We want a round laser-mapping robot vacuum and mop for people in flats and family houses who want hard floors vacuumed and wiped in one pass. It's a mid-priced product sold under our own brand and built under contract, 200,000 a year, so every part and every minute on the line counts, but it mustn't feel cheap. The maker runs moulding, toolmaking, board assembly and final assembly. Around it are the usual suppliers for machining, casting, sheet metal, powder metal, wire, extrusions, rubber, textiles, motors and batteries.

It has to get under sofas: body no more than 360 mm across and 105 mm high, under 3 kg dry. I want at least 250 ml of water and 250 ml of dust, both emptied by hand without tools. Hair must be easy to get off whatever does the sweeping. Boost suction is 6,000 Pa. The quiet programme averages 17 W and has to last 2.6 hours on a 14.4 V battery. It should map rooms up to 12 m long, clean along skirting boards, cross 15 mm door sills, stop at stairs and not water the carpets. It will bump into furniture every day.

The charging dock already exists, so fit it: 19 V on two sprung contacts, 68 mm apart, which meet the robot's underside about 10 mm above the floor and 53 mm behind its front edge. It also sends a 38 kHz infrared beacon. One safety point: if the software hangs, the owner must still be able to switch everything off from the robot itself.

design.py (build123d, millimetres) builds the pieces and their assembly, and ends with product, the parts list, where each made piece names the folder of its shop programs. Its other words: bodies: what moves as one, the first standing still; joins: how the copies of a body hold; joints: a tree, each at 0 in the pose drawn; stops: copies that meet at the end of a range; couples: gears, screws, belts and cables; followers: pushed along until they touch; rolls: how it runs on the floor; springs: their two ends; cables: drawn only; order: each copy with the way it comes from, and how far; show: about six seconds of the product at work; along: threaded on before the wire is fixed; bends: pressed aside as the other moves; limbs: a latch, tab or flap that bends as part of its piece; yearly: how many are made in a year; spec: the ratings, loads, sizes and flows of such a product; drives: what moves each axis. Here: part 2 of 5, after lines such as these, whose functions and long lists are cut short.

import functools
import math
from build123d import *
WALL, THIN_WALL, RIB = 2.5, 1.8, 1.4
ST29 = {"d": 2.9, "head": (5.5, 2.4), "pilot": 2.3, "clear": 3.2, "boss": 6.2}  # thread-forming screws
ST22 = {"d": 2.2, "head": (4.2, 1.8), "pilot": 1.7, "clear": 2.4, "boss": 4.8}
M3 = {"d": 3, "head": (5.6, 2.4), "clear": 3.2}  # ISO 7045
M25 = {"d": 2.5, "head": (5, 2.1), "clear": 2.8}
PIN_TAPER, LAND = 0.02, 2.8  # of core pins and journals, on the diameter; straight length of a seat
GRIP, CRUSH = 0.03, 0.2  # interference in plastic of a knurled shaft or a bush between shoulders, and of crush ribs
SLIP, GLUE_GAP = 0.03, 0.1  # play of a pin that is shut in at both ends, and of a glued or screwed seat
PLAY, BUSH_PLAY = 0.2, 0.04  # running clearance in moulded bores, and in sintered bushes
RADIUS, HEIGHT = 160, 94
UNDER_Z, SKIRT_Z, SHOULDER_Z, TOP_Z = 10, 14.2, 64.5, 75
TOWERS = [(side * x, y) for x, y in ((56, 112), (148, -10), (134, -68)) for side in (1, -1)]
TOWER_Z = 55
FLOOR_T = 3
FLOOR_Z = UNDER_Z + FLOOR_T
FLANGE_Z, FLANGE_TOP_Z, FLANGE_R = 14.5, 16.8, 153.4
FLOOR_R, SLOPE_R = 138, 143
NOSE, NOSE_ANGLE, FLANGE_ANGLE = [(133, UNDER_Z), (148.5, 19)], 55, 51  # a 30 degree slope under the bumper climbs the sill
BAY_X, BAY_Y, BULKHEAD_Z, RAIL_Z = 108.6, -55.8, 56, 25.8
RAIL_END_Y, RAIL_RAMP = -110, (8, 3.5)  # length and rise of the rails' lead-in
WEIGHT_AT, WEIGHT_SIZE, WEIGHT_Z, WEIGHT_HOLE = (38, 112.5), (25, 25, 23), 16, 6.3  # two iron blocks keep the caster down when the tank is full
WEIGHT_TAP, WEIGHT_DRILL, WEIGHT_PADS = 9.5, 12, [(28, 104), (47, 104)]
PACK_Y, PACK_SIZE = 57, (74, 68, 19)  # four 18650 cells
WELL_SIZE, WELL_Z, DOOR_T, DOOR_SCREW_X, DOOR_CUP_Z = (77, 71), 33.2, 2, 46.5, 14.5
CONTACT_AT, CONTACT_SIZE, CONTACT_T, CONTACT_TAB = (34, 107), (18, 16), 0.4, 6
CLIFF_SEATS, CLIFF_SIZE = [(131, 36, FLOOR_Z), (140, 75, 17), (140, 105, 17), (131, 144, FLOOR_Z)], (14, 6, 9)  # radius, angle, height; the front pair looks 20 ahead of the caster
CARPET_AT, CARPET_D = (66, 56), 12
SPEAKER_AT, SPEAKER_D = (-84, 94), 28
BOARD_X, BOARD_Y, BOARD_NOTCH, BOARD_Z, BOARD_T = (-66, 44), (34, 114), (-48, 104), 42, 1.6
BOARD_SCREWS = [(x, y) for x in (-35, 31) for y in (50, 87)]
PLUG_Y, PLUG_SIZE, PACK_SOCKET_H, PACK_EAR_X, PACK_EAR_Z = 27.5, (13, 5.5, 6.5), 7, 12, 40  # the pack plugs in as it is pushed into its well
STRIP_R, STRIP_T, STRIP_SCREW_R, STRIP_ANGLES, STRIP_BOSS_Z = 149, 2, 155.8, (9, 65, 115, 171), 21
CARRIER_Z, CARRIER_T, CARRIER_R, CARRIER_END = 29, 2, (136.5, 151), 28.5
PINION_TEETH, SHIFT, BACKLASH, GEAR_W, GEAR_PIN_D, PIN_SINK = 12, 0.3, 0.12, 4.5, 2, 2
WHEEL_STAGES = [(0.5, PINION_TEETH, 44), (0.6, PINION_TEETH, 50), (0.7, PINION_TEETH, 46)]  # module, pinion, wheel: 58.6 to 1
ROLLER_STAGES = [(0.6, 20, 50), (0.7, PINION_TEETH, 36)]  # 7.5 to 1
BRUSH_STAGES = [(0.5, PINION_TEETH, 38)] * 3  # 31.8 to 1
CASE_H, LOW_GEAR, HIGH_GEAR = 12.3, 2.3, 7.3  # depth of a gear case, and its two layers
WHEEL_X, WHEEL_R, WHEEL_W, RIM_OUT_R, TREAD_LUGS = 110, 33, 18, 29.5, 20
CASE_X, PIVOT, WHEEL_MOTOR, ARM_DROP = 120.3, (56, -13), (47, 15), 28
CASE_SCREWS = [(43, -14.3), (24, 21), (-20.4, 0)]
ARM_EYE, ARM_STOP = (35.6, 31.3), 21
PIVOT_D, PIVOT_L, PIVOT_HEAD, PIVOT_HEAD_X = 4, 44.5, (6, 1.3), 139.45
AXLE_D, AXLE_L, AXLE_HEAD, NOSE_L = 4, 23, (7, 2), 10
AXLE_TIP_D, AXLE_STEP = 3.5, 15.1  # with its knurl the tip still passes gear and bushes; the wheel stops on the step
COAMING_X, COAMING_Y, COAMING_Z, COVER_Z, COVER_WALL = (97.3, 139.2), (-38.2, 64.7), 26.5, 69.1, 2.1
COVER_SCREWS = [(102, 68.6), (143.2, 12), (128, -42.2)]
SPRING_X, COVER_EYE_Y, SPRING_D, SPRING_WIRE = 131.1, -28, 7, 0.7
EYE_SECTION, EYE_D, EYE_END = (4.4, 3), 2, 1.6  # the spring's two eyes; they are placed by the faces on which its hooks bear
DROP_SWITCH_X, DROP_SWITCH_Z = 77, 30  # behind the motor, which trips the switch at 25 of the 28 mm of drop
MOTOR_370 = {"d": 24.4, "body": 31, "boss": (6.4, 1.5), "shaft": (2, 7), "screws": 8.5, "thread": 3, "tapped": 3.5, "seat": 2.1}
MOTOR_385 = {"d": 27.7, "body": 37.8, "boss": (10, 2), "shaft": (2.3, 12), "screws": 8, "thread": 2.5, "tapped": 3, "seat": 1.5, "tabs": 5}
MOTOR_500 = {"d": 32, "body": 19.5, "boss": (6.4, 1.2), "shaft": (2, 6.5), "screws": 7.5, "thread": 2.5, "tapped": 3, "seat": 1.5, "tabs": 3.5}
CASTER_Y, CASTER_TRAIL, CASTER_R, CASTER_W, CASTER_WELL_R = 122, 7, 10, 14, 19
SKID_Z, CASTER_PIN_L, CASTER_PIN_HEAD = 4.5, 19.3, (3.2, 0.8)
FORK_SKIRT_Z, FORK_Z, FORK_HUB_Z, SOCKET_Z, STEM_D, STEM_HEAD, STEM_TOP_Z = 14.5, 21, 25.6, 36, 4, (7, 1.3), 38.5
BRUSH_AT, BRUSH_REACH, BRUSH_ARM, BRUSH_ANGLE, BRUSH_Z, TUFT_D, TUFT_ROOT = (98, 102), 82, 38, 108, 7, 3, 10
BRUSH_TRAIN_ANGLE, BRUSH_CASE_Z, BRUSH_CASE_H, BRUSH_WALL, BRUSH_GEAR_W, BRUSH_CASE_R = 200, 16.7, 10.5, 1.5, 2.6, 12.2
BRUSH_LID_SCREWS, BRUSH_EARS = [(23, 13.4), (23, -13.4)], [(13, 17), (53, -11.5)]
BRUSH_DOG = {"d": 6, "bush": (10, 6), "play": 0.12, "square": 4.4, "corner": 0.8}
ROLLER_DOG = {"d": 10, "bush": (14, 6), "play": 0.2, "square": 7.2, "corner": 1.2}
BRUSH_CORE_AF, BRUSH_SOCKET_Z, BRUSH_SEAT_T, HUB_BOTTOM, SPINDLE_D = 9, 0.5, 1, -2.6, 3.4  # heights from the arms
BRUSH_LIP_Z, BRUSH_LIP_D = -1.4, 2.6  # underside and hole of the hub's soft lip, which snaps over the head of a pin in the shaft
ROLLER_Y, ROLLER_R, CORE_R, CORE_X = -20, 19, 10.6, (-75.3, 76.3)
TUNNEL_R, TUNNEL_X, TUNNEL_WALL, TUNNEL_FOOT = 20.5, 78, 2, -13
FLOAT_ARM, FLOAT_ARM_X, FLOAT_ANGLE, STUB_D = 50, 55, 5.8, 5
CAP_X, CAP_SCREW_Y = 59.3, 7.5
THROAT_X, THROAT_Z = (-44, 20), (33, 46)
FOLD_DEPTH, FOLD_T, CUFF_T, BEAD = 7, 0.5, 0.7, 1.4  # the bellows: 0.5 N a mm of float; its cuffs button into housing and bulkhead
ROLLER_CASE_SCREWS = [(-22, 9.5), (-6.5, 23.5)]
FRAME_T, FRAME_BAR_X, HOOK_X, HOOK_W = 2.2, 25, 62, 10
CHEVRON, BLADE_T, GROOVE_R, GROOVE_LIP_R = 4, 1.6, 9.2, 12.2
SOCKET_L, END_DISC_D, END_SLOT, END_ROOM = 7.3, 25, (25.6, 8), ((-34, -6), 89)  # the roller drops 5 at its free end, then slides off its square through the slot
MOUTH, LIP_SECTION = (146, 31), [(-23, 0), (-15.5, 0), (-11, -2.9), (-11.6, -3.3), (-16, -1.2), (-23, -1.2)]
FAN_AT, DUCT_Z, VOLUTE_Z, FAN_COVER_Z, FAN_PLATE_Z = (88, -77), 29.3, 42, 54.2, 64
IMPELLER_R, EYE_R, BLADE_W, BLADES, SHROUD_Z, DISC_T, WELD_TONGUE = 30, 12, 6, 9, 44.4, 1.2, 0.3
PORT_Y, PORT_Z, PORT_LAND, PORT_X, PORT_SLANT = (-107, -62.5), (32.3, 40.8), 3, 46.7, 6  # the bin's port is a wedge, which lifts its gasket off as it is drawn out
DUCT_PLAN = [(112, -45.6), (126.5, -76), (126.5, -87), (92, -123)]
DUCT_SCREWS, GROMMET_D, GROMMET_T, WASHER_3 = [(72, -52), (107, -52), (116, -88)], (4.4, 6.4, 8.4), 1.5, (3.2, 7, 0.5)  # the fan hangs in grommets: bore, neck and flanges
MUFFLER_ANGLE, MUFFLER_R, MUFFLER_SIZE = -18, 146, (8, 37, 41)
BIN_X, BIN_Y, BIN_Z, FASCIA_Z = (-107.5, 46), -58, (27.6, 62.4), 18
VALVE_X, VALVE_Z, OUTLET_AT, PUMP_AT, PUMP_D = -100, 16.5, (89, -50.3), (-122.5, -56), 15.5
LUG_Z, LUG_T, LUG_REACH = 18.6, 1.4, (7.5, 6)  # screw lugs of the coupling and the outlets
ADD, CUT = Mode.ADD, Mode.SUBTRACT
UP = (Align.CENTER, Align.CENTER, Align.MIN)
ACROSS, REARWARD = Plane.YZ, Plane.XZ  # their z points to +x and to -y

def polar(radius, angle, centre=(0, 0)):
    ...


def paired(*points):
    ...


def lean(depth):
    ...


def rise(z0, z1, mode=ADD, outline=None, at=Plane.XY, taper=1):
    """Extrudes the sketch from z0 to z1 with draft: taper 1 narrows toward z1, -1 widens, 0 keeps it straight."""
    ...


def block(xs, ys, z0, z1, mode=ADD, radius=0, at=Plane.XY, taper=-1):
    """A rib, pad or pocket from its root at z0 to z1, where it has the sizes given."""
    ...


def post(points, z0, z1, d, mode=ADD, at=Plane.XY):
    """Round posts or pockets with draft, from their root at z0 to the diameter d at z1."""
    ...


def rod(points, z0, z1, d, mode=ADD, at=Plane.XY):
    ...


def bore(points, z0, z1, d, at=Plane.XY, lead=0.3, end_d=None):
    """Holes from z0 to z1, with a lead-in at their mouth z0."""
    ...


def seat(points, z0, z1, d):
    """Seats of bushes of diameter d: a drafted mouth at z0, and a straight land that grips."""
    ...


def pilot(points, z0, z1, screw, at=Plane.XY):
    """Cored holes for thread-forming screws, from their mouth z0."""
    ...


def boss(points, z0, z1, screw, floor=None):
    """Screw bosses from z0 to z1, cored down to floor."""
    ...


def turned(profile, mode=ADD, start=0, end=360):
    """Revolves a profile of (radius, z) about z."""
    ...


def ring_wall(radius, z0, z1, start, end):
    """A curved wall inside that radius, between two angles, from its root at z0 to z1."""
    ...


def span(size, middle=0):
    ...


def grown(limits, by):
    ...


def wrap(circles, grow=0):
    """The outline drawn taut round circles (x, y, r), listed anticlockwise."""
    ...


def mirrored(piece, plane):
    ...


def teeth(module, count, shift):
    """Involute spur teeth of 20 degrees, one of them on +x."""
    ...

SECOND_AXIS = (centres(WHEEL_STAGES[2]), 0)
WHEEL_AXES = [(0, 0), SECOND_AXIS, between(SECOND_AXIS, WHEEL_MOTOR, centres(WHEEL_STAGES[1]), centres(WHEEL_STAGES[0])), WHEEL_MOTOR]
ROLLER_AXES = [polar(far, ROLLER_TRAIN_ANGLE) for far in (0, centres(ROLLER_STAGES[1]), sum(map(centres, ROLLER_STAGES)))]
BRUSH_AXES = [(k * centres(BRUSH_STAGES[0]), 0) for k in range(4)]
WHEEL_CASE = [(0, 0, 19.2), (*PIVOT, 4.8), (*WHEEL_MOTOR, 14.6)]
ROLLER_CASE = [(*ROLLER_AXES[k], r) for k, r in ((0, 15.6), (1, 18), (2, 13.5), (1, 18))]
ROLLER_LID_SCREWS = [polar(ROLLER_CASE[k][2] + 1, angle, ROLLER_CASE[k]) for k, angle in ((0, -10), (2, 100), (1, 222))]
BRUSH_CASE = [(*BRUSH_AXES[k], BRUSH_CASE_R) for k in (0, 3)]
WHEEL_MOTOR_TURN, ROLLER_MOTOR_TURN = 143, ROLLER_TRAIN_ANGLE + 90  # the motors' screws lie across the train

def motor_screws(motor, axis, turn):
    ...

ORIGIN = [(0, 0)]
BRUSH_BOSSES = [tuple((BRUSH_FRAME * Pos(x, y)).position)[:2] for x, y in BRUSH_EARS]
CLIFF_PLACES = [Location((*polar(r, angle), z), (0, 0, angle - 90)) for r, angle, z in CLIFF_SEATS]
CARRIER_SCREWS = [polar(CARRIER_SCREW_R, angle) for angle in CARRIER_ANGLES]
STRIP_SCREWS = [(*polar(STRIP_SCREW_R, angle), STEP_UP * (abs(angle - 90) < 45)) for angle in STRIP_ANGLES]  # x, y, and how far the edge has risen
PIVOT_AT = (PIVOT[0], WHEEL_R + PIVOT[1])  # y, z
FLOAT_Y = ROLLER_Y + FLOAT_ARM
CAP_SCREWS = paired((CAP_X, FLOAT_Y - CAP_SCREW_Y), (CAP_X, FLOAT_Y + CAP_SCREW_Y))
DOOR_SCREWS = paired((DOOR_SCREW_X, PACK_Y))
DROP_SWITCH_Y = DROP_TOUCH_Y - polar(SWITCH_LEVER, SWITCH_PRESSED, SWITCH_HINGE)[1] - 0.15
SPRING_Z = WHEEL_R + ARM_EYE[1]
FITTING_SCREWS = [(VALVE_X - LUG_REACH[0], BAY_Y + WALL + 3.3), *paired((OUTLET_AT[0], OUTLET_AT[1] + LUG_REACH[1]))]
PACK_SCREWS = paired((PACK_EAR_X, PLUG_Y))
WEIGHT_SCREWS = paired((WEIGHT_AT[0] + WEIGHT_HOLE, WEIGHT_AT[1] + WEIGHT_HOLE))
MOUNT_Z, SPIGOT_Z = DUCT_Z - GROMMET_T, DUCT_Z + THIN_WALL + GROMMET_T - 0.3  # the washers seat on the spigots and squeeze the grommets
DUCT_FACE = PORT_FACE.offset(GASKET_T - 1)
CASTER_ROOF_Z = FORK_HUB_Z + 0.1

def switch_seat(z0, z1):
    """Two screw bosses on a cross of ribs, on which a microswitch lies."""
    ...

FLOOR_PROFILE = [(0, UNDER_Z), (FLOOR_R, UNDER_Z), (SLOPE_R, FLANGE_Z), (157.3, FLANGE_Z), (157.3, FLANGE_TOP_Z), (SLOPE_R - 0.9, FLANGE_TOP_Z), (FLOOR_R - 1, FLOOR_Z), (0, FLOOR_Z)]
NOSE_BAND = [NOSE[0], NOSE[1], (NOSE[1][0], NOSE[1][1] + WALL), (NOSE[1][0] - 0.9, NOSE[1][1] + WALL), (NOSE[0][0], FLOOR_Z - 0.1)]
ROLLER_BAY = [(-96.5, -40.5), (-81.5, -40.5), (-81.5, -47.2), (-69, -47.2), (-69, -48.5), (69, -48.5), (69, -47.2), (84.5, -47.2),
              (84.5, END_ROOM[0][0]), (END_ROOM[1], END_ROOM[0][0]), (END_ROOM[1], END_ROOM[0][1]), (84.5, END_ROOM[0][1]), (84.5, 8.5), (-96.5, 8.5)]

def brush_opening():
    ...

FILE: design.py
def make_chassis():
    root = FLOOR_Z - 1  # ribs and bosses start inside the floor
    caster, well = [(0, CASTER_Y)], (span(WELL_SIZE[0]), span(WELL_SIZE[1], PACK_Y))
    with BuildPart() as chassis:
        turned(FLOOR_PROFILE)
        turned([(FLANGE_R, 0), (170, 0), (170, 20), (FLANGE_R, 20)], CUT, start=-2.5, end=182.5)  # room for the bumper's stroke
        turned([(NOSE[1][0], 0), (170, 0), (170, 20), (NOSE[1][0], 20)], CUT, start=FLANGE_ANGLE, end=180 - FLANGE_ANGLE)
        turned(NOSE_BAND, start=NOSE_ANGLE, end=180 - NOSE_ANGLE)
        for side in (1, -1):  # stops of the bumper's yaw
            block((side * 150, side * 154.1), (3, 9), FLANGE_Z, FLANGE_TOP_Z, taper=0)
        for start, end, top in ((-3, 6, TOWER_Z - 0.5), (174, 183, TOWER_Z - 0.5), (CARRIER_END, 39.5, CARRIER_Z), (53, 180 - CARRIER_END, CARRIER_Z)):  # walls behind the bumper
            ring_wall(150.5 if top > CARRIER_Z else 148, FLANGE_TOP_Z - 1, top, start, end)
        post([(x, y) for x, y, up in STRIP_SCREWS if not up], 0, STRIP_BOSS_Z + 1, 14.5, CUT)
        # what stands on the floor
        for side in (1, -1):
            block([side * x for x in COAMING_X], COAMING_Y, root, COAMING_Z, radius=6)
            with BuildPart():  # the cartridge's rails
                block((side * BAY_X, side * (BAY_X + WALL)), (RAIL_END_Y, BAY_Y + 1), root, RAIL_Z)
                split(bisect_by=Plane((0, RAIL_END_Y + RAIL_RAMP[0], RAIL_Z), z_dir=(0, RAIL_RAMP[1], -RAIL_RAMP[0])))
            block(span(3, side * CAP_X), span(2 * CAP_SCREW_Y, FLOAT_Y), root, ROLLER_R)  # cradles of the roller housing
            with Locations((side * DROP_SWITCH_X, DROP_SWITCH_Y)):
                switch_seat(root, DROP_SWITCH_Z)
        block(span(2 * BAY_X + 3), (BAY_Y - 1, BAY_Y + WALL), root, MOUNT_Z)  # bulkhead
        block((-BAY_X - 1.5, BIN_X[1]), (BAY_Y - 1, BAY_Y + WALL - 0.2), MOUNT_Z - 1, BULKHEAD_Z)
        block((-COAMING_X[0] - 1, COAMING_X[0] + 1), (8.7, 10.7), root, 16)  # the roller housing's arms lie on it
        for xs in (span(2 * FLOAT_ARM_X - 8), (FLOAT_ARM_X + 4, 85.9)):  # wall ahead of the roller
            block(xs, (9, 10.9), root, 32)
        for side in (1, -1):  # ribs from the battery's well to the wheels
            block(span(THIN_WALL, side * 85), (10, 74), root, 25)
            block((side * 40, side * (COAMING_X[0] + 1)), span(THIN_WALL, 45.5), root, 25)
            block((side * 40, side * 86), span(THIN_WALL, 73.3), root, 25)
            block(span(THIN_WALL, side * 20), (10, 21), root, WELL_Z)
            block(span(THIN_WALL, side * 24), (93, 144), root, 25)
        block(span(THIN_WALL, -60), (73, 133), root, 25)
        block(*(grown(limits, 4) for limits in well), root, FLOOR_Z + 1.8, radius=5)
        block(*(grown(limits, WALL - 0.3) for limits in well), root, WELL_Z + WALL, radius=4)
        post(DOOR_SCREWS, root, DOOR_CUP_Z + WALL, 14.4)
        post(caster, root, CASTER_ROOF_Z + WALL, 2 * (CASTER_WELL_R + WALL))
        post(caster, CASTER_ROOF_Z, SOCKET_Z, 8.4)
        post(TOWERS, root, TOWER_Z, 9.8)
        post([PUMP_AT], root, 26, PUMP_D + 2.8)
        post([SPEAKER_AT], root, FLOOR_Z + 3.5, SPEAKER_D + 3)
        post([CARPET_AT], root, FLOOR_Z + 4, CARPET_D + 3)
        for place in CLIFF_PLACES:
            block(span(CLIFF_SIZE[0] + 2.6), span(CLIFF_SIZE[1] + 2.6), root - place.position.Z, 3, at=Plane(place))
        post(WEIGHT_SCREWS, root, WEIGHT_Z, 10.4)
        post(paired(*WEIGHT_PADS), root, WEIGHT_Z, 2.4)
        post(DUCT_SCREWS, root, MOUNT_Z, ST29["boss"])
        bosses = [(paired(*COVER_SCREWS), root, COAMING_Z, ST29), (CARRIER_SCREWS, root, CARRIER_Z, ST29), (DUCT_SCREWS, MOUNT_Z - 0.5, SPIGOT_Z, ST22 | {"boss": GROMMET_D[0], "pilot": 1.85}),
                  (BRUSH_BOSSES, root, BRUSH_CASE_Z + BRUSH_CASE_H, ST29), (CAP_SCREWS, root, ROLLER_R, ST22), (FITTING_SCREWS, root, LUG_Z, ST22),
                  (DOOR_SCREWS, DOOR_CUP_Z + 1, 24, ST29), (PACK_SCREWS, WELL_Z + 1, PACK_EAR_Z, ST22),
                  (BOARD_SCREWS, WELL_Z + 1, BOARD_Z, ST29)]
        for points, z0, z1, screw in bosses:
            post(points, z0, z1, screw["boss"])
        turned([(FLOOR_R, UNDER_Z), (SLOPE_R, FLANGE_Z), (170, FLANGE_Z), (170, 0), (FLOOR_R, 0)], CUT)
        turned([(NOSE[0][0], 0), *NOSE, (NOSE[1][0] + 2, NOSE[1][1]), (NOSE[1][0] + 2, 0)], CUT, start=NOSE_ANGLE, end=180 - NOSE_ANGLE)
        turned([(157.3, 0), (170, 0), (170, 60), (156.8, 60), (157.3, FLANGE_TOP_Z)], CUT)
        # seats, open upward
        for points, z0, z1, screw in bosses[:6]:
            pilot(points, z1, max(z1 - 11, FLOOR_Z), screw)
        pilot(BOARD_SCREWS, BOARD_Z, WELL_Z + 1.2, ST29)
        pilot(PACK_SCREWS, PACK_EAR_Z, WELL_Z + 1.3, ST22)
        post([PUMP_AT], 27, FLANGE_TOP_Z, PUMP_D + 0.1, CUT)
        post([PUMP_AT], FLANGE_TOP_Z + 1, FLOOR_Z + 2.2, PUMP_D - 3, CUT)
        rod([SPEAKER_AT], FLOOR_Z + 1, 20, SPEAKER_D + PLAY, CUT)
        rod([SPEAKER_AT], FLOOR_Z - 0.5, 20, SPEAKER_D - 4, CUT)
        rod([SPEAKER_AT, *(polar(r, k * 360 / n, SPEAKER_AT) for r, n in ((4.6, 6), (9.2, 12)) for k in range(n))], 0, 20, 2.8, CUT)
        rod([CARPET_AT], FLOOR_Z - 0.8, 20, CARPET_D + GLUE_GAP, CUT)
        rod([CARPET_AT], 0, 20, CARPET_D - 2, CUT)
        with Locations(CLIFF_PLACES):
            block(span(CLIFF_SIZE[0] + GLUE_GAP), span(CLIFF_SIZE[1] + GLUE_GAP), 7, 0, CUT, taper=0)
            block(span(CLIFF_SIZE[0] - 2), span(CLIFF_SIZE[1] - 2), 1, -8, CUT)
        rod([(FLOAT_Y, ROLLER_R)], -CAP_X - 3, -CAP_X + 3, STUB_D + PLAY, CUT, ACROSS)
        rod([(FLOAT_Y, ROLLER_R)], CAP_X - 3, CAP_X + 3, STUB_D + PLAY, CUT, ACROSS)
        # wells and openings, open downward
        block(span(2 * BAY_X - 0.6), (-RADIUS, BAY_Y), 0, RAIL_Z + 0.01, CUT, taper=0)
        block(span(2 * BAY_X + 8), (-70, BAY_Y), RAIL_Z, 60, CUT, taper=0)
        for side in (1, -1):
            block([side * x for x in grown(COAMING_X, -WALL + 0.2)], grown(COAMING_Y, -WALL + 0.2), 0, COAMING_Z + 0.1, CUT, radius=4)
            bore([PIVOT_AT], side * (COAMING_X[1] + 0.2), side * (COAMING_X[0] - 3), PIVOT_D - GRIP, ACROSS, lead=0.5)
        with BuildSketch():
            Polygon(*ROLLER_BAY, align=None)
        rise(0, FLOOR_Z + 0.01, CUT, taper=0)
        rise(0, FLANGE_TOP_Z + 1, CUT, brush_opening())
        block(*(grown(limits, 1.9) for limits in well), 0, UNDER_Z + DOOR_T, CUT, radius=4)
        block(*(grown(limits, -0.2) for limits in well), 0, WELL_Z, CUT, radius=2)
        for side in (1, -1):  # ribs that locate the pack
            for along in (-27.5, 27.5):
                block(span(RIB, along), [PACK_Y + side * (PACK_SIZE[1] / 2 + far) for far in (0.2, 2)], WELL_Z + 0.5, 20)
                block([side * (PACK_SIZE[0] / 2 + far) for far in (0.2, 2)], span(RIB, PACK_Y + along), WELL_Z + 0.5, 20)
        block(span(2 * DOOR_SCREW_X), span(7.6, PACK_Y), 0, UNDER_Z + DOOR_T, CUT)
        post(DOOR_SCREWS, 0, DOOR_CUP_Z, 10.2, CUT)
        pilot(DOOR_SCREWS, DOOR_CUP_Z, 23, ST29)
        block(span(PLUG_SIZE[0] + 1), span(PLUG_SIZE[1] + 1, PLUG_Y), 30, 40, CUT, taper=0)
        post(caster, 0, CASTER_ROOF_Z, 2 * CASTER_WELL_R, CUT)
        bore(caster, CASTER_ROOF_Z, SOCKET_Z + 1, STEM_D + PLAY)
        post(TOWERS, 0, TOWER_Z - 2.5, 6.2, CUT)
        rod(TOWERS, 50, 60, ST29["clear"], CUT)
        post(WEIGHT_SCREWS, 0, WEIGHT_Z - WALL, 6.2, CUT)
        rod(WEIGHT_SCREWS, 0, 20, M3["clear"], CUT)
        rod(paired(OUTLET_AT), 0, 20, 4 + GLUE_GAP, CUT)
        for x, y in paired(CONTACT_AT):
            for end in span(CONTACT_SIZE[1] - CONTACT_T, y):
                block(span(CONTACT_TAB + 0.3, x), span(1.2, end), 0, 14, CUT, taper=0)
        block(grown(THROAT_X, CUFF_T), grown(THROAT_Z, CUFF_T), -BAY_Y - 5, -BAY_Y + 1, CUT, radius=4 + CUFF_T, at=REARWARD, taper=0)
        rod([(VALVE_X, VALVE_Z)], -BAY_Y - 5, -BAY_Y + 1, 5 + GLUE_GAP, CUT, REARWARD)
    return chassis.part


def make_counterweight():
    with BuildPart() as weight:
        Box(*WEIGHT_SIZE, align=UP)
        rod([(WEIGHT_HOLE, WEIGHT_HOLE)], 0, WEIGHT_TAP, M3["d"], CUT)
        rod([(WEIGHT_HOLE, WEIGHT_HOLE)], 0, WEIGHT_DRILL, 2.5, CUT)
    return weight.part


def make_battery_door():
    cups, cup_h = paired((DOOR_SCREW_X, 0)), DOOR_CUP_Z - UNDER_Z
    with BuildPart() as door:
        block(span(WELL_SIZE[0] + 3.2), span(WELL_SIZE[1] + 3.2), 0, DOOR_T, radius=3.8)
        block(span(2 * DOOR_SCREW_X), span(7), 0, DOOR_T)
        post(cups, 0, cup_h, 9.7)
        post(cups, -1, cup_h - 2, 6.2, CUT)
        rod(cups, 0, 10, ST29["clear"], CUT)
    return door.part


def make_battery_pad():
    with BuildPart() as pad:
        with BuildSketch():
            RectangleRounded(60, 50, 4)
        extrude(amount=3)
    return pad.part


def contact_section(folded):
    """The middle line of a charging plate: its tabs pass through the floor and are folded over it."""
    half, top = (CONTACT_SIZE[1] - CONTACT_T) / 2, FLOOR_T + CONTACT_T / 2 + 0.02
    end = [(half, top), (half - 3.5, top)] if folded else [(half, top + 3.5 - (2 - math.pi / 2) * 1.5 * CONTACT_T)]
    side = [(half, -CONTACT_T / 2), *end]
    return [(-y, z) for y, z in side[::-1]] + side


def make_charging_plate(folded=True):
    with BuildPart() as plate:
        with BuildSketch(ACROSS):
            with BuildLine():
                FilletPolyline(*contact_section(folded), radius=1.5 * CONTACT_T)
            trace(line_width=CONTACT_T)
        extrude(amount=CONTACT_TAB / 2, both=True)
        block(span(CONTACT_SIZE[0]), span(CONTACT_SIZE[1] - 4 * CONTACT_T - 0.4), -CONTACT_T, 0, radius=1.5, taper=0)
    return plate.part


# ================================================================ gears and gear cases
def spur(stage, wheel, z0, z1):
    module, small, large = stage
    rise(z0, z1, outline=teeth(module, large, -SHIFT) if wheel else teeth(module, small, SHIFT), taper=0)


def web(stage, hub_r, z0, z1):
    """Cores a wheel out between hub and rim, from its face z0 to z1."""
    rim = stage[0] * (stage[2] / 2 - 1.25 - SHIFT) - 1.4
    turned([(hub_r, z0), (rim, z0), (rim - 0.1, z1), (hub_r + 0.1, z1)], CUT)


def pinion(stage, motor):
    with BuildPart() as gear:
        spur(stage, False, 0, GEAR_W)
        bore(ORIGIN, 0, GEAR_W, motor["shaft"][0] - GRIP, lead=0.2)
    return gear.part


def compound(wheel_stage, pinion_stage, width, step):
    """A wheel with a pinion on top, loose on a steel pin."""
    with BuildPart() as gear:
        spur(wheel_stage, True, 0, width)
        spur(pinion_stage, False, width, width + step)
        rod(ORIGIN, -0.2, 0.5, 4)
        web(wheel_stage, 2.6, 0, width - 1.8)
        bore(ORIGIN, -0.2, width + step, GEAR_PIN_D + 0.1, lead=0.2)
    return gear.part


def make_motor_pinion():
    return pinion(WHEEL_STAGES[0], MOTOR_370)


def make_roller_pinion():
    return pinion(ROLLER_STAGES[0], MOTOR_385)


def make_first_gear():
    return compound(*WHEEL_STAGES[:2], GEAR_W, GEAR_W + 0.8)


def make_second_gear():
    return compound(*WHEEL_STAGES[1:], GEAR_W, GEAR_W + 0.8)


def make_brush_gear():
    return compound(*BRUSH_STAGES[:2], BRUSH_GEAR_W, BRUSH_GEAR_W + 0.3)


def make_axle_gear():
    with BuildPart() as gear:
        spur(WHEEL_STAGES[2], True, 0, GEAR_W)
        rod(ORIGIN, -0.3, 0.5, 7.5)
        web(WHEEL_STAGES[2], 6, GEAR_W, 1.9)
        with BuildSketch():  # the axle's hexagon head carries the torque
            RegularPolygon(AXLE_HEAD[0] / 2, 6, major_radius=False)
        rise(GEAR_W - AXLE_HEAD[1], GEAR_W, CUT, taper=0)
        bore(ORIGIN, GEAR_W - AXLE_HEAD[1], -1, AXLE_D - 0.12, lead=0.35)
    return gear.part


def dog(sizes, z0, z1, z2):
    """An output shaft from z0 to z1, and its square to z2."""
    r = (sizes["d"] - sizes["play"]) / 2
    turned([(0, z0), (r, z0), (r - PIN_TAPER / 2 * (z0 - z1), z1), (0, z1)])
    block(span(sizes["square"]), span(sizes["square"]), z1, z2, radius=sizes["corner"])


def make_roller_gear():
    with BuildPart() as gear:
        spur(ROLLER_STAGES[1], True, 0, GEAR_W)
        web(ROLLER_STAGES[1], 3, GEAR_W, 1.9)
        rod(ORIGIN, -0.3, 0.5, ROLLER_DOG["d"] + 2.5)
        dog(ROLLER_DOG, 0, -6.8, -13.8)
        chamfer(gear.faces().sort_by(Axis.Z)[0].edges(), 0.4)
        bore(ORIGIN, GEAR_W, -3.1, GEAR_PIN_D + 0.1, lead=0.2)
        bore(ORIGIN, -13.8, -5, 4, lead=0.1, end_d=3.7)
    return gear.part


def make_brush_shaft():
    tip = BRUSH_Z + BRUSH_SOCKET_Z - BRUSH_CASE_Z - BRUSH_LAYERS[0]
    with BuildPart() as gear:
        spur(BRUSH_STAGES[2], True, 0, BRUSH_GEAR_W)
        web(BRUSH_STAGES[2], 2.6, BRUSH_GEAR_W, 1.6)
        rod(ORIGIN, -0.2, 0.5, 9)
        dog(BRUSH_DOG, 0, -7.1, tip)
        post(ORIGIN, 1, BRUSH_CASE_H + BRUSH_WALL - BRUSH_LAYERS[0] - 0.1, SPINDLE_D)  # its upper journal runs in the lid
        bore(ORIGIN, tip, 0.5, GEAR_PIN_D - GRIP / 2, lead=0.2)  # for the headed pin that holds the brush
    return gear.part


def gear_tub(circles, depth, wall):
    rise(depth, 0, outline=wrap(circles))
    rise(depth, wall, CUT, wrap(circles, -wall))


def gear_lid(circles, screws, thick):
    rise(0, thick, outline=wrap(circles))
    post(screws, 0, thick, ST22["boss"] + 0.8)
    rod(screws, -1, 5, ST22["clear"], CUT)


def lid_bosses(screws, depth):
    post(screws, depth, 0, ST22["boss"])
    pilot(screws, depth, 1.4, ST22)


def pin_seats(axes, z0, z1):
    """Blind seats of gear pins, from their mouth z0 to their floor z1."""
    post(axes, z0, z1 + math.copysign(1.2, z1 - z0), 4.6)
    bore(axes, z0, z1, GEAR_PIN_D + SLIP, lead=0.15)


def motor_holes(motor, axis, turn, screw):
    holes = motor_screws(motor, axis, turn)
    rod(holes, 0.5, motor["seat"], screw["head"][0] + 0.4)
    rod(holes, motor["seat"], 3, screw["head"][0] + 0.4, CUT)
    rod([axis], -1, 3, motor["boss"][0] + 0.1, CUT)
    rod(holes, -1, 3, screw["clear"], CUT)


# ================================================================ wheel modules; z points outboard on the right one
def make_right_gear_case():
    hub_in, sleeve = COAMING_X[0] + WALL + 0.2 - CASE_X, COAMING_X[0] - 1 - CASE_X
    with BuildPart() as case:
        gear_tub(WHEEL_CASE, CASE_H, THIN_WALL)
        boss(CASE_SCREWS[:2], 0.5, CASE_H, ST22, floor=1.4)
        lid_bosses(CASE_SCREWS[2:], CASE_H)
        post([PIVOT], 0.2, CASE_H, 7.6)
        post([PIVOT], 0.2, hub_in, 8)
        post([WHEEL_MOTOR], 0.2, sleeve, 27.8)  # the motor's sleeve, also the arm's lower stop
        post([WHEEL_MOTOR], sleeve - 1, 0, MOTOR_370["d"] + 0.3, CUT)
        post(ORIGIN, 0.2, -NOSE_L, 12)
        turned([(10.6, 0.2), (12.1, 0.2), (11.95, -7.5), (10.75, -7.5)])  # dirt ring
        block(span(3), (17.8, ARM_STOP), CASE_H, 0)  # upper stop
        block((ARM_EYE[0] - EYE_END, ARM_EYE[0] + 8), span(EYE_SECTION[0], ARM_EYE[1]), CASE_H, CASE_H - EYE_SECTION[1], radius=1.5, taper=0)  # the spring's eye
        block((ARM_EYE[0] + 1.5, ARM_EYE[0] + 8), (27.5, ARM_EYE[1]), CASE_H, CASE_H - EYE_SECTION[1], taper=0)
        rod([(ARM_EYE[0] + EYE_D / 2, ARM_EYE[1])], 0, CASE_H, EYE_D, CUT)
        seat(ORIGIN, -NOSE_L, 4 - NOSE_L, 8)
        seat(ORIGIN, THIN_WALL, THIN_WALL - 4, 8)
        post(ORIGIN, -NOSE_L, 2, 6.4, CUT)
        bore([PIVOT], CASE_H, hub_in, PIVOT_D + PLAY + PIN_TAPER * (CASE_H - hub_in - 2), end_d=PIVOT_D + PLAY - 0.04)  # it bears at its inner end
        pin_seats([SECOND_AXIS], THIN_WALL, -PIN_SINK)
        bore([WHEEL_AXES[2]], THIN_WALL, 0, GEAR_PIN_D + SLIP, lead=0.15)  # the motor's sleeve is its floor
        motor_holes(MOTOR_370, WHEEL_MOTOR, WHEEL_MOTOR_TURN, M3)
    return case.part


def make_right_gear_lid():
    with BuildPart() as lid:
        gear_lid(WHEEL_CASE, CASE_SCREWS, THIN_WALL)
        post([PIVOT], 1, COAMING_X[1] - WALL - 0.2 - CASE_X - CASE_H, 8.8)
        bore([PIVOT], 0, 6, PIVOT_D + PLAY)
        pin_seats(WHEEL_AXES[1:3], 0, THIN_WALL + 0.1)
    return lid.part


def make_left_gear_case():
    return mirrored(make_right_gear_case(), Plane.XY)


def make_left_gear_lid():
    return mirrored(make_right_gear_lid(), Plane.XY)


def cover_hood(inset):
    with BuildPart() as hood:
        with BuildSketch():
            with Locations((sum(COAMING_X) / 2, sum(COAMING_Y) / 2)):
                RectangleRounded(COAMING_X[1] - COAMING_X[0] - 2 * inset, COAMING_Y[1] - COAMING_Y[0] - 2 * inset, 6 - inset)
        rise(COAMING_Z, COVER_Z - inset)
        fillet(hood.faces().sort_by(Axis.Z)[-1].edges(), 3.5 - inset)
    return hood.part


MOTOR_GAP = ((90, COAMING_X[0] + 3.6), (19.5, COAMING_Y[1] - 2.6), COAMING_Z - 1, 63.2)  # the motor swings here
SPRING_SLOT = (span(SPRING_D + 1.2, SPRING_X), (COAMING_Y[0] + 4, ARM_EYE[0] + 9), COVER_Z + 1, SPRING_Z - EYE_SECTION[1] / 2)


def make_right_wheel_cover():
    roof, eye_z = COVER_Z - COVER_WALL, span(EYE_SECTION[1], SPRING_Z)
    with BuildPart() as cover:
        add(cover_hood(0))
        post(COVER_SCREWS, COAMING_Z, COAMING_Z + 2, 7)
        for x, y in COVER_SCREWS:  # ears
            block(span(7, min(x, COAMING_X[1] + 1.5)), span(7, max(min(y, COAMING_Y[1] + 1), COAMING_Y[0] - 1.5)), COAMING_Z, COAMING_Z + 2, taper=0)
        add(cover_hood(COVER_WALL), mode=CUT)
        rod(COVER_SCREWS, 0, 40, ST29["clear"], CUT)
        block(*MOTOR_GAP, CUT)
        block((CASE_X + 0.5, CASE_X + 6), span(2.4), roof + 0.5, WHEEL_R + ARM_STOP + 0.11)  # upper stop
        block(span(RIB, CASE_X + 3), span(7), roof + 0.5, WHEEL_R + ARM_STOP + 2)
        block(span(EYE_SECTION[0], SPRING_X), (COAMING_Y[0] + 1.5, SPRING_SLOT[1][0] + 1), roof + 0.5, eye_z[0])  # the spring's eye and its root
        block(*SPRING_SLOT, CUT)
        block(span(EYE_SECTION[0], SPRING_X), (COAMING_Y[0] + 1.5, COVER_EYE_Y + EYE_END), *eye_z, radius=1.5, taper=0)
        rod([(SPRING_X, COVER_EYE_Y - EYE_D / 2)], *grown(eye_z, 1), EYE_D, CUT)
    return cover.part


def make_left_wheel_cover():
    return mirrored(make_right_wheel_cover(), ACROSS)


def axle_shank():
    r, tip = (AXLE_D - BUSH_PLAY) / 2, AXLE_TIP_D / 2
    return [(0, -AXLE_L), (tip - 0.4, -AXLE_L), (tip, 0.4 - AXLE_L), (tip, -AXLE_STEP), (r, 0.2 - AXLE_STEP), (r, 0)]


def make_axle():
    with BuildPart() as axle:
        with BuildSketch():
            RegularPolygon(AXLE_HEAD[0] / 2, 6, major_radius=False)
        extrude(amount=AXLE_HEAD[1])
        turned([*axle_shank(), (0, 0)])
    return axle.part


def headed_pin(d, length, head):
    """The profile of a pin whose head stands on z = 0."""
    r, head_r, head_h = d / 2, head[0] / 2, head[1]
    return [(0, -length), (0.8 * r, -length), (r, 0.2 * r - length), (r, 0), (head_r, 0), (head_r, head_h - 0.3), (head_r - 0.3, head_h), (0, head_h)]


PIVOT_GROOVE = span(0.65, COAMING_X[0] - 0.6 - PIVOT_HEAD_X)  # for a DIN 6799 3.2 clip


def make_pivot_pin():
    with BuildPart() as pin:
        turned(headed_pin(PIVOT_D, PIVOT_L, PIVOT_HEAD))
        turned([(1.6, PIVOT_GROOVE[0]), (3, PIVOT_GROOVE[0]), (3, PIVOT_GROOVE[1]), (1.6, PIVOT_GROOVE[1])], CUT)
    return pin.part


def make_wheel():
    half, inner = WHEEL_W / 2, RIM_OUT_R - 2.2
    with BuildPart() as wheel:
        turned([(0, -half), (RIM_OUT_R - 0.25, -half), (RIM_OUT_R, 0), (RIM_OUT_R - 0.25, half), (inner + 0.2, half), (inner - 0.1, 2 - half),
                (9.95, 2 - half), (9.75, 5), (8.55, 5), (8.35, 2 - half), (4.4, 2 - half), (4.3, 0), (0, 0)])  # web, rim, dirt ring and hub
        for k in range(10):  # spokes
            block((9.3, inner + 0.6), span(1.2), 1 - half, 2, at=Plane(Rot(0, 0, 36 * k)))
        bore(ORIGIN, 0, 0.8 - half, AXLE_TIP_D - 0.04, lead=0.2)
    return wheel.part


def make_tyre():
    half, groove_r = WHEEL_W / 2, WHEEL_R - 1.8
    with BuildPart() as tyre:
        turned([(RIM_OUT_R - 0.25, -half), (WHEEL_R - 0.8, -half), (WHEEL_R - 0.15, 1 - half), (WHEEL_R, 0), (WHEEL_R - 0.15, half - 1), (WHEEL_R - 0.8, half), (RIM_OUT_R - 0.25, half), (RIM_OUT_R, 0)])
        for side, start in ((1, 0), (-1, 180 / TREAD_LUGS)):  # two staggered rows of lugs
            with BuildSketch():
                with PolarLocations(groove_r + 2, TREAD_LUGS, start):
                    Rectangle(4, 3.6)
            rise(side * (half + 1), 0, CUT)
    return tyre.part


def coil(outer, wire, length):
    with BuildPart() as spring:
        Cylinder(outer / 2, length, align=UP)
        Cylinder(outer / 2 - wire, length, align=UP, mode=CUT)
    return spring.part


WHEEL_SPRING_Y = (COVER_EYE_Y, ARM_EYE[0])


def make_wheel_spring():
    return coil(SPRING_D, SPRING_WIRE, WHEEL_SPRING_Y[1] - WHEEL_SPRING_Y[0])


# ================================================================ caster; its origin is on the floor, under the stem
FORK_NOTCH = (span(CASTER_W + 1.4), (-20, -12), 0, FORK_Z - 1.5)  # the roller trails through the skirt

def make_caster_fork():
    cheek, axle, rim = CASTER_W / 2 + 0.4, (-CASTER_TRAIL, CASTER_R), CASTER_WELL_R - 1.2
    with BuildPart() as fork:
        turned([(0, FORK_Z + 2), (rim - 2.5, FORK_Z + 2), (rim - 0.2, FORK_Z), (rim, FORK_SKIRT_Z), (rim - 1.5, FORK_SKIRT_Z), (rim - 1.7, FORK_Z - 0.8), (rim - 2.8, FORK_Z), (0, FORK_Z)])
        block(*FORK_NOTCH, CUT)
        for side in (1, -1):  # the cheeks run forward as skids, which lift the roller on to a sill
            with BuildPart():
                block((side * (cheek + 0.3), side * (cheek + 2.1)), (-CASTER_TRAIL - 4.5, rim), FORK_Z + 0.5, SKID_Z)
                post(ORIGIN, 0, FORK_Z + 1, 2 * rim - 1.8, Mode.INTERSECT)
                split(bisect_by=Plane((0, -1, SKID_Z), z_dir=(0, -0.56, 1)))
        post(ORIGIN, FORK_Z + 1, FORK_HUB_Z, 8)
        bore(ORIGIN, FORK_Z, 30, STEM_D - 0.08)
        rod([axle], -12, 12, GEAR_PIN_D - GRIP, CUT, ACROSS)
    return fork.part


def make_caster_pin():
    with BuildPart() as pin:
        turned(headed_pin(GEAR_PIN_D, CASTER_PIN_L, CASTER_PIN_HEAD))
    return pin.part


def make_caster_roller():
    half = CASTER_W / 2
    with BuildPart() as roller:
        with BuildSketch(Plane.XZ):
            with BuildLine():
                ThreePointArc((CASTER_R - 1.2, -half), (CASTER_R, 0), (CASTER_R - 1.2, half))
                Polyline((CASTER_R - 1.2, half), (7.5, half), (7.3, 1), (2.6, 1), (2.4, half + 0.3), (0, half + 0.3), (0, -half - 0.3), (2.4, -half - 0.3), (2.6, -1), (7.3, -1), (7.5, -half), (CASTER_R - 1.2, -half))
            make_face()
        revolve(axis=Axis.Z)
        bore(ORIGIN, half + 0.3, -10, GEAR_PIN_D + PLAY, lead=0.2)
    return roller.part


STEM_GROOVE = (SOCKET_Z + 0.15 - FORK_Z, SOCKET_Z + 0.8 - FORK_Z)  # for a DIN 6799 3.2 clip


def make_caster_stem():
    r, top, (head_d, head_h) = STEM_D / 2, STEM_TOP_Z - FORK_Z, STEM_HEAD
    with BuildPart() as stem:
        turned([(0, -head_h), (head_d / 2 - 0.3, -head_h), (head_d / 2, 0.3 - head_h), (head_d / 2, 0), (r, 0), (r, top - 0.4), (r - 0.4, top), (0, top)])
        turned([(1.6, STEM_GROOVE[0]), (3, STEM_GROOVE[0]), (3, STEM_GROOVE[1]), (1.6, STEM_GROOVE[1])], CUT)
    return stem.part


# ================================================================ side brush
BRUSH_LAYERS = [BRUSH_WALL + 0.3 + k * (BRUSH_GEAR_W + 0.3) for k in range(3)]  # undersides of the three wheels
BRUSH_NOSE_Z = BRUSH_WALL - BRUSH_DOG["bush"][1]


def make_brush_case():
    with BuildPart() as case:
        gear_tub(BRUSH_CASE, BRUSH_CASE_H, BRUSH_WALL)
        lid_bosses(BRUSH_LID_SCREWS, BRUSH_CASE_H)
        post(ORIGIN, 0.2, BRUSH_NOSE_Z, BRUSH_DOG["bush"][0] + 2.8)
        post([BRUSH_AXES[2]], 1, BRUSH_LAYERS[1] - 0.1, 4.6)
        pin_seats(BRUSH_AXES[1:3], BRUSH_WALL, 0)
        bore([BRUSH_AXES[2]], BRUSH_LAYERS[1] - 0.1, 0, GEAR_PIN_D + SLIP, lead=0.15)
        seat(ORIGIN, BRUSH_WALL, BRUSH_NOSE_Z, BRUSH_DOG["bush"][0])
    return case.part


def make_brush_lid():
    with BuildPart() as lid:
        gear_lid(BRUSH_CASE, BRUSH_LID_SCREWS, BRUSH_WALL)
        for x, y in BRUSH_EARS:
            rise(0, BRUSH_WALL, outline=wrap([(x, y, 3.6), (min(x, BRUSH_AXES[3][0] + 3), y / 3, 4.5)]))
        post([BRUSH_AXES[1]], 0.5, BRUSH_LAYERS[2] + 0.05 - BRUSH_CASE_H, 4.4)
        rod(BRUSH_EARS, -1, 5, ST29["clear"], CUT)
        post([BRUSH_AXES[1]], 0.5, BRUSH_WALL + 1.3, 4.6)
        bore([BRUSH_AXES[1]], BRUSH_LAYERS[2] + 0.05 - BRUSH_CASE_H, BRUSH_WALL + 0.1, GEAR_PIN_D + SLIP, lead=0.15)
        bore([BRUSH_AXES[2]], BRUSH_WALL, -1, GEAR_PIN_D + SLIP, lead=0.15)  # the motor covers it
        bore(ORIGIN, 0, 3, SPINDLE_D + PLAY, lead=0.2)
        motor_holes(MOTOR_500, BRUSH_AXES[3], 90, M25)
    return lid.part


def make_felt_washer():
    with BuildPart() as washer:
        Cylinder(7, 1, align=UP)
        Cylinder(BRUSH_DOG["d"] / 2 + 0.1, 1, align=UP, mode=CUT)
    return washer.part


ARM_PLANES = [Plane((0, 0, 0), z_dir=(*polar(1, 120 * k), 0)) for k in range(3)]
HUB_TOP = BRUSH_CASE_Z + BRUSH_NOSE_Z - 0.85 - BRUSH_Z


def brush_core_blank():
    with BuildPart() as blank:
        rod(ORIGIN, BRUSH_SOCKET_Z - BRUSH_SEAT_T, 0.9, BRUSH_CORE_AF + 3)  # flange and hexagon lock it in the soft hub
        with BuildSketch():
            RegularPolygon(BRUSH_CORE_AF / 2, 6, major_radius=False)
        rise(0, HUB_TOP)
    return blank.part


def make_brush_core():
    """The hub's hard heart: it takes the shaft's square, and lets the pin's head through."""
    square = span(BRUSH_DOG["square"] + 0.06)
    with BuildPart() as core:
        add(brush_core_blank())
        block(square, square, HUB_TOP + 1, BRUSH_SOCKET_Z, CUT, radius=BRUSH_DOG["corner"])
        rod(ORIGIN, -3, 3, 4, CUT)
    return core.part


def make_brush_hub():
    with BuildPart() as hub:
        turned([(0, HUB_TOP), (10.2, HUB_TOP), (11, 0), (5.6, HUB_BOTTOM), (0, HUB_BOTTOM)])  # its cone rides up a rug's edge
        turned([(6.4, HUB_TOP), (8.7, HUB_TOP), (8.55, 1.4), (6.55, 1.4)], CUT)
        for arm in ARM_PLANES:  # soft arms, with a sleeve round each tuft
            add([Solid.make_cone(2.4, 2, BRUSH_ARM - TUFT_ROOT - 9, arm.offset(9)), Solid.make_cylinder(2.7, TUFT_ROOT + 1, arm.offset(BRUSH_ARM - TUFT_ROOT - 1))])
            rod(ORIGIN, BRUSH_ARM - TUFT_ROOT + 1, BRUSH_ARM + 1, TUFT_D, CUT, arm)
        add(brush_core_blank(), mode=CUT)
        rod(ORIGIN, BRUSH_LIP_Z - 0.1, 0, BRUSH_LIP_D, CUT)  # the lip, and below it room for the pin's head
        post(ORIGIN, HUB_BOTTOM - 1, BRUSH_LIP_Z, 4.5, CUT)
    return hub.part


def make_tuft():
    """Nylon bristles: a bound root along -x, from which they fan out and droop to the floor."""
    length = BRUSH_REACH - BRUSH_ARM
    tips = [(1.5 * k, 0.5 - BRUSH_Z + (1.9 if k % 2 else 0)) for k in range(-4, 5)]
    with BuildPart() as tuft:
        rod(ORIGIN, 1 - TUFT_ROOT, 3, TUFT_D, at=ACROSS)
        for y, z in tips:
            root = Vector(2, y / 6.5, 0.45 if z > 1 - BRUSH_Z else -0.45)
            way = Vector(length, y, z) - root
            add(Solid.make_cylinder(0.42, way.length, Plane(root, z_dir=way)))
    return tuft.part


# ================================================================ roller module; its origin is the middle of the roller's axis
HOUSING_X = TUNNEL_X + TUNNEL_WALL
ROLLER_FRAME = Plane((-HOUSING_X, 0, 0), x_dir=(0, -1, 0), z_dir=(-1, 0, 0))  # of the gearbox
THROAT_FACE = TUNNEL_R + TUNNEL_WALL
HOOKS, HOOK_Y, BARB_Z = paired((HOOK_X, 1), (HOOK_X, -1)), THROAT_FACE + 1.15, 0.05 - TUNNEL_FOOT


def tunnel(radius, length, foot_flare):
    """An arch about the roller's axis, with skirts down to the frame."""
    with BuildPart() as arch:
        with BuildSketch(ACROSS):
            with BuildLine():
                ThreePointArc((-radius, 0), (0, radius), (radius, 0))
                Polyline((radius, 0), (radius + foot_flare, TUNNEL_FOOT), (-radius - foot_flare, TUNNEL_FOOT), (-radius, 0))
            make_face()
        extrude(amount=length, both=True)
    return arch.part


def make_roller_housing():
    flare, throat_z = lean(TUNNEL_FOOT), [z - ROLLER_R for z in THROAT_Z]
    with BuildPart() as housing:
        add(tunnel(THROAT_FACE, HOUSING_X, -flare))
        block(grown(THROAT_X, 3.5), (0.4 - THROAT_FACE, -2), 0, throat_z[1] + 4)  # the throat
        block(grown(THROAT_X, 4.2), (-THROAT_FACE - 1, -THROAT_FACE + 1), 0, throat_z[1] + 4, taper=0)
        block(span(200), (-40, -THROAT_FACE), 0, 40, CUT, taper=0)
        for u, v in ROLLER_CASE_SCREWS:  # bosses for the gearbox
            block((-HOUSING_X + 0.5, 7 - HOUSING_X), span(ST22["boss"] - 0.6, -u), 0, v + ST22["boss"] / 2)
            block((-HOUSING_X, 1 - HOUSING_X), span(ST22["boss"] - 0.4, -u), 0, v + ST22["boss"] / 2)
        block((-90, -HOUSING_X), span(80), -20, 40, CUT, taper=0)
        for side in (1, -1):  # arms to the pivots
            block(span(3, side * FLOAT_ARM_X), (TUNNEL_R + 0.5, FLOAT_ARM + 3.5), -3, 3, taper=0)
            block(span(RIB, side * FLOAT_ARM_X), (15, FLOAT_ARM - 6), 2, 8)
            rod([(FLOAT_ARM, 0)], side * FLOAT_ARM_X, side * (CAP_X + 2.5), STUB_D, at=ACROSS)
            rod([(FLOAT_ARM, 0)], side * (FLOAT_ARM_X - 1.5), side * (CAP_X - 1.85), 6, at=ACROSS)
        for x, side in HOOKS:  # ledges for the frame's hooks
            block(span(HOOK_W + 2, x), (side * (THROAT_FACE - 1), side * (THROAT_FACE + 1)), -1.5, 0, taper=0)
        with BuildPart(mode=CUT):
            add(tunnel(TUNNEL_R, TUNNEL_X + 1, flare))
            block(span(2 * TUNNEL_X - 0.6), span(60), TUNNEL_FOOT - 1, 25, Mode.INTERSECT)
            block(grown(THROAT_X, 1.5), (0.3 - TUNNEL_R, -4.2), 0, throat_z[1] + 2)
        block(grown(THROAT_X, CUFF_T), grown(throat_z, CUFF_T), TUNNEL_R - 1, THROAT_FACE + 1, CUT, radius=4 + CUFF_T, at=REARWARD, taper=0)
        rod(ORIGIN, -HOUSING_X - 1, 1 - TUNNEL_X, ROLLER_DOG["bush"][0] + 3.8, CUT, ACROSS)
        pilot(ROLLER_CASE_SCREWS, 0, -6, ST22, ROLLER_FRAME)
        block((TUNNEL_X - 1, HOUSING_X + 1), span(END_SLOT[0]), TUNNEL_FOOT - 1, END_SLOT[1], CUT)  # slot of the end cap
    return housing.part


def make_roller_frame():
    """It closes the housing from below; z = 0 is its top face. Its hooks have a ramp each way, and let go at a pull of some 25 N."""
    half, barb_z = HOOK_Y, BARB_Z
    hook = [(0.25, -0.5), (1.55, -0.5), (1.25, barb_z + 2.4), (0.4, barb_z + 2.4), (-0.75, barb_z + 0.7), (-0.75, barb_z + 0.5), (0.08, barb_z - 0.2)]
    with BuildPart() as frame:
        block((-HOUSING_X, HOUSING_X + 2), span(2 * half + 3.2), 0, -FRAME_T, radius=3)
        chamfer(frame.faces().sort_by(Axis.Z)[0].edges(), 0.6)
        for xs in ((-MOUTH[0] / 2, -FRAME_BAR_X - 1), (1 - FRAME_BAR_X, FRAME_BAR_X - 1), (FRAME_BAR_X + 1, MOUTH[0] / 2)):
            block(xs, span(MOUTH[1]), 1, -3, CUT, radius=2, taper=0)
        for side in (1, -1):  # ribs round the housing's foot take the drag of a sill off the hooks
            block(span(90), (side * (THROAT_FACE - 0.05), side * (THROAT_FACE + 1.15)), -0.5, 2.5)
            block((HOUSING_X + 0.2, HOUSING_X + 1.4), (side * 14, side * 20), -0.5, 2.5)
        for x, side in HOOKS:
            block(span(HOOK_W + 0.8, x), (side * (half - 1.2), side * (half + 0.25)), -3, 0.01, CUT, taper=0)  # window under the barb
            with BuildPart():
                with BuildSketch(ACROSS.offset(x)):
                    Polygon(*[(side * (half + y), z) for y, z in hook[::side]], align=None)
                extrude(amount=HOOK_W, both=True)
                block(span(HOOK_W, x), span(60), -0.5, barb_z + 2.4, Mode.INTERSECT)
    return frame.part


def make_floor_lip():
    """The dustpan behind the roller; z = 0 is the frame's underside."""
    with BuildPart() as lip:
        with BuildSketch(ACROSS):
            Polygon(*LIP_SECTION[::-1], align=None)
        extrude(amount=MOUTH[0] / 2, both=True)
    return lip.part


def make_roller_gear_case():
    bush_d, bush_l = ROLLER_DOG["bush"]
    with BuildPart() as case:
        gear_tub(ROLLER_CASE, CASE_H, THIN_WALL)
        lid_bosses(ROLLER_LID_SCREWS, CASE_H)
        post(ORIGIN, 0.2, THIN_WALL - bush_l, bush_d + 3.4)
        seat(ORIGIN, THIN_WALL, THIN_WALL - bush_l, bush_d)
        bore([ROLLER_AXES[1]], THIN_WALL, -1, GEAR_PIN_D + SLIP, lead=0.15)  # the housing's wall is its floor
        rod(ROLLER_CASE_SCREWS, -1, THIN_WALL + 0.1, ST22["clear"], CUT)
        motor_holes(MOTOR_385, ROLLER_AXES[2], ROLLER_MOTOR_TURN, M25)
    return case.part


STEADY_SEAT = 3.2  # of the pin that steadies the roller's gear


def make_roller_gear_lid():
    with BuildPart() as lid:
        gear_lid(ROLLER_CASE, ROLLER_LID_SCREWS, THIN_WALL)
        pin_seats([ROLLER_AXES[1]], 0, THIN_WALL + 0.1)
        pin_seats(ORIGIN, 0, STEADY_SEAT)
    return lid.part


CHEVRON_X = (CORE_X[0] + 4, CORE_X[1] - 7)


def chevron(thick, r0, r1):
    """A V-shaped strip that stands on the roller's +z side, between two radii."""
    (left, right), half = CHEVRON_X, thick / 2
    middle = [(left, CHEVRON), ((left + right) / 2, -CHEVRON), (right, CHEVRON)]
    with BuildPart() as strip:
        with BuildSketch():
            Polygon(*[(x, y - half) for x, y in middle], *[(x, y + half) for x, y in middle[::-1]], align=None)
        extrude(amount=r1 + 1)
        rod(ORIGIN, -100, 100, 2 * r1, Mode.INTERSECT, ACROSS)
        rod(ORIGIN, -100, 100, 2 * r0, CUT, ACROSS)
    return strip.part


def make_roller_core():
    (left, right), square = CORE_X, span(ROLLER_DOG["square"] + 0.25)
    with BuildPart() as core:
        rod(ORIGIN, left, right, 2 * CORE_R, at=ACROSS)
        add([ACROSS.location * Solid.make_cylinder(12.5, 1.6, Plane.XY.offset(left)), ACROSS.location * Solid.make_cone(12.5, CORE_R - 0.1, 1, Plane.XY.offset(left + 1.6))])  # hair guard
        add([Rot(90 * k, 0, 0) * chevron(BLADE_T + 2.4, CORE_R - 1, GROOVE_LIP_R) for k in range(4)])  # lips, between which the strips are bedded 3 deep
        add([Rot(90 * k, 0, 0) * chevron(BLADE_T + 0.04, GROOVE_R, GROOVE_LIP_R + 1) for k in range(4)], mode=CUT)
        post(ORIGIN, right, left + SOCKET_L, 12.5, CUT, ACROSS)
        bore(ORIGIN, right, right - 5, 16 + GLUE_GAP, ACROSS)  # seat of a 625 bearing, which the end cap keeps in
        rod([polar(8.6 - CRUSH / 2, 45 * k + 22.5) for k in range(8)], right - 5.5, right - 0.5, 1.2, at=ACROSS)  # crush ribs
        block(square, square, left - 1, left + SOCKET_L + 0.1, CUT, radius=ROLLER_DOG["corner"], at=ACROSS)
        with BuildPart(mode=CUT):  # cored round the socket
            post(ORIGIN, left, left + SOCKET_L - 2, 16, at=ACROSS)
            post(ORIGIN, left + SOCKET_L, left, 13, CUT, ACROSS)
    return core.part


def make_roller_blade():
    with BuildPart() as blade:
        add(chevron(BLADE_T, GROOVE_R, ROLLER_R))
        for x in (-FRAME_BAR_X, FRAME_BAR_X):  # the frame's bars pass here
            block(span(4, x), span(30), 30, -TUNNEL_FOOT - 0.6, CUT, taper=0)
    return blade.part


def make_bristle_strip():
    tufts = 24
    pitch = (CHEVRON_X[1] - CHEVRON_X[0]) / tufts
    with BuildPart() as strip:
        add(make_roller_blade())
        with GridLocations(pitch, 1, tufts - 1, 1):
            block(span(1.4, sum(CHEVRON_X) / 2), span(30), 30, GROOVE_LIP_R, CUT, taper=0)
    return strip.part


def make_roller_end_cap():
    """Its z runs along the roller, from the bearing's outer face; its foot points to -y."""
    wall, foot_x, foot_y = TUNNEL_X - CORE_X[1], span(END_SLOT[0] - 0.4), (TUNNEL_FOOT + 0.1, END_SLOT[1] - 0.2)
    with BuildPart() as cap:
        rod(ORIGIN, 0.3, wall - 0.35, END_DISC_D)
        rod(ORIGIN, 0, 0.5, 7.6)
        rod(ORIGIN, -5, 0.5, 5 + GRIP / 2)
        block(foot_x, foot_y, 1, wall + TUNNEL_WALL + 1)
        block(grown(foot_x, -1.5), grown(foot_y, -1.5), 6, wall + 0.8, CUT)
        bore(ORIGIN, 3, -4, 2, lead=0.1)
    return cap.part


def make_pivot_cap():
    screws = [(0, y) for y in span(2 * CAP_SCREW_Y)]
    with BuildPart() as cap:
        block(span(3), span(2 * CAP_SCREW_Y), 0, 2)
        post(screws, 0, 2, ST22["boss"])
        with BuildSketch(ACROSS):
            Circle(STUB_D / 2 + 1.8)
            Rectangle(10, 10, align=(Align.CENTER, Align.MIN), mode=Mode.INTERSECT)
        extrude(amount=1.7, both=True)
        rod(ORIGIN, -3, 3, STUB_D + PLAY, CUT, ACROSS)
        rod(screws, -1, 5, ST22["clear"], CUT)
    return cap.part


BELLOWS_L = ROLLER_Y - THROAT_FACE - BAY_Y - WALL


def throat_outline(grow):
    with BuildSketch() as outline:
        RectangleRounded(THROAT_X[1] - THROAT_X[0] + 2 * grow, THROAT_Z[1] - THROAT_Z[0] + 2 * grow, 4 + grow)
    return outline.sketch


def bellows_body(steps):
    with BuildPart() as body:
        loft([Pos(0, 0, z) * throat_outline(grow) for grow, z in steps], ruled=True)
    return body.part


def fold(skin):
    """One face of the bellows' fold, `skin` outside the inner one."""
    half = [(skin, 0), (skin, 1.8 - 0.8 * skin), (FOLD_DEPTH + skin, BELLOWS_L / 2 - 0.6 - 0.85 * skin)]
    return half + [(grow, BELLOWS_L - z) for grow, z in half[::-1]]


def make_bellows():
    """z = 0 is the housing's face. Each wall is gripped between a flange and a bead."""
    ends = (-TUNNEL_WALL - 1.3, BELLOWS_L + WALL + 1)
    with BuildPart() as bellows:
        add(bellows_body(fold(FOLD_T)))
        for grow, zs in ((CUFF_T, (ends[0], 0.8)), (CUFF_T, (BELLOWS_L - 0.8, ends[1])), (2.2, (0, 0.8)), (2.2, (BELLOWS_L - 0.8, BELLOWS_L)), (BEAD, (ends[0], ends[0] + 1)), (BEAD, (ends[1] - 1, ends[1]))):
            rise(*zs, outline=throat_outline(grow), taper=0)
        add(bellows_body([(0, ends[0]), *fold(0)[1:-1], (0, ends[1])]), mode=CUT)
    return bellows.part


# ================================================================ fan; its pieces are built about the impeller's axis
def duct_outline(grow=0):
    face = [(DUCT_FACE.origin.X + (DUCT_FACE.origin.Y - y) * math.tan(math.radians(PORT_SLANT)), y) for y in (DUCT_PLAN[0][1], DUCT_PLAN[-1][1])]
    with BuildSketch() as outline:
        Polygon(*[(x - FAN_AT[0], y - FAN_AT[1]) for x, y in face + DUCT_PLAN[::-1]], align=None)
        fillet([corner for corner in outline.vertices() if corner.X > 0], 5)
        if grow:
            offset(amount=grow, kind=Kind.INTERSECTION)
    return outline.sketch


def mouth_x(y):
    return (MUFFLER_R - (y + FAN_AT[1]) * math.sin(math.radians(MUFFLER_ANGLE))) / math.cos(math.radians(MUFFLER_ANGLE)) - FAN_AT[0]


def spiral(grow, past=0):
    """The casing's room: it widens clockwise from the tongue and leaves toward +x."""
    small, large, low, high = IMPELLER_R + 3 + grow, IMPELLER_R + 6 + grow, 19 - grow, IMPELLER_R + 6 + grow
    tongue = (math.sqrt(small**2 - low**2) - 1.5, low)
    with BuildSketch() as outline:
        with BuildLine():
            ThreePointArc((1.5 - large, 0), (-1.5, -small), tongue)
            Polyline(tongue, (mouth_x(low) + past, low), (mouth_x(high) + past, high), (1.5, high))
            ThreePointArc((1.5, high), polar(large, 135, (1.5, 0)), (1.5 - large, 0))
        make_face()
    return outline.sketch


DUCT_PORT = ([y - FAN_AT[1] for y in PORT_Y], [z - DUCT_Z for z in PORT_Z], PORT_X - FAN_AT[0], PORT_X + 10.5 - FAN_AT[0])  # from the bin
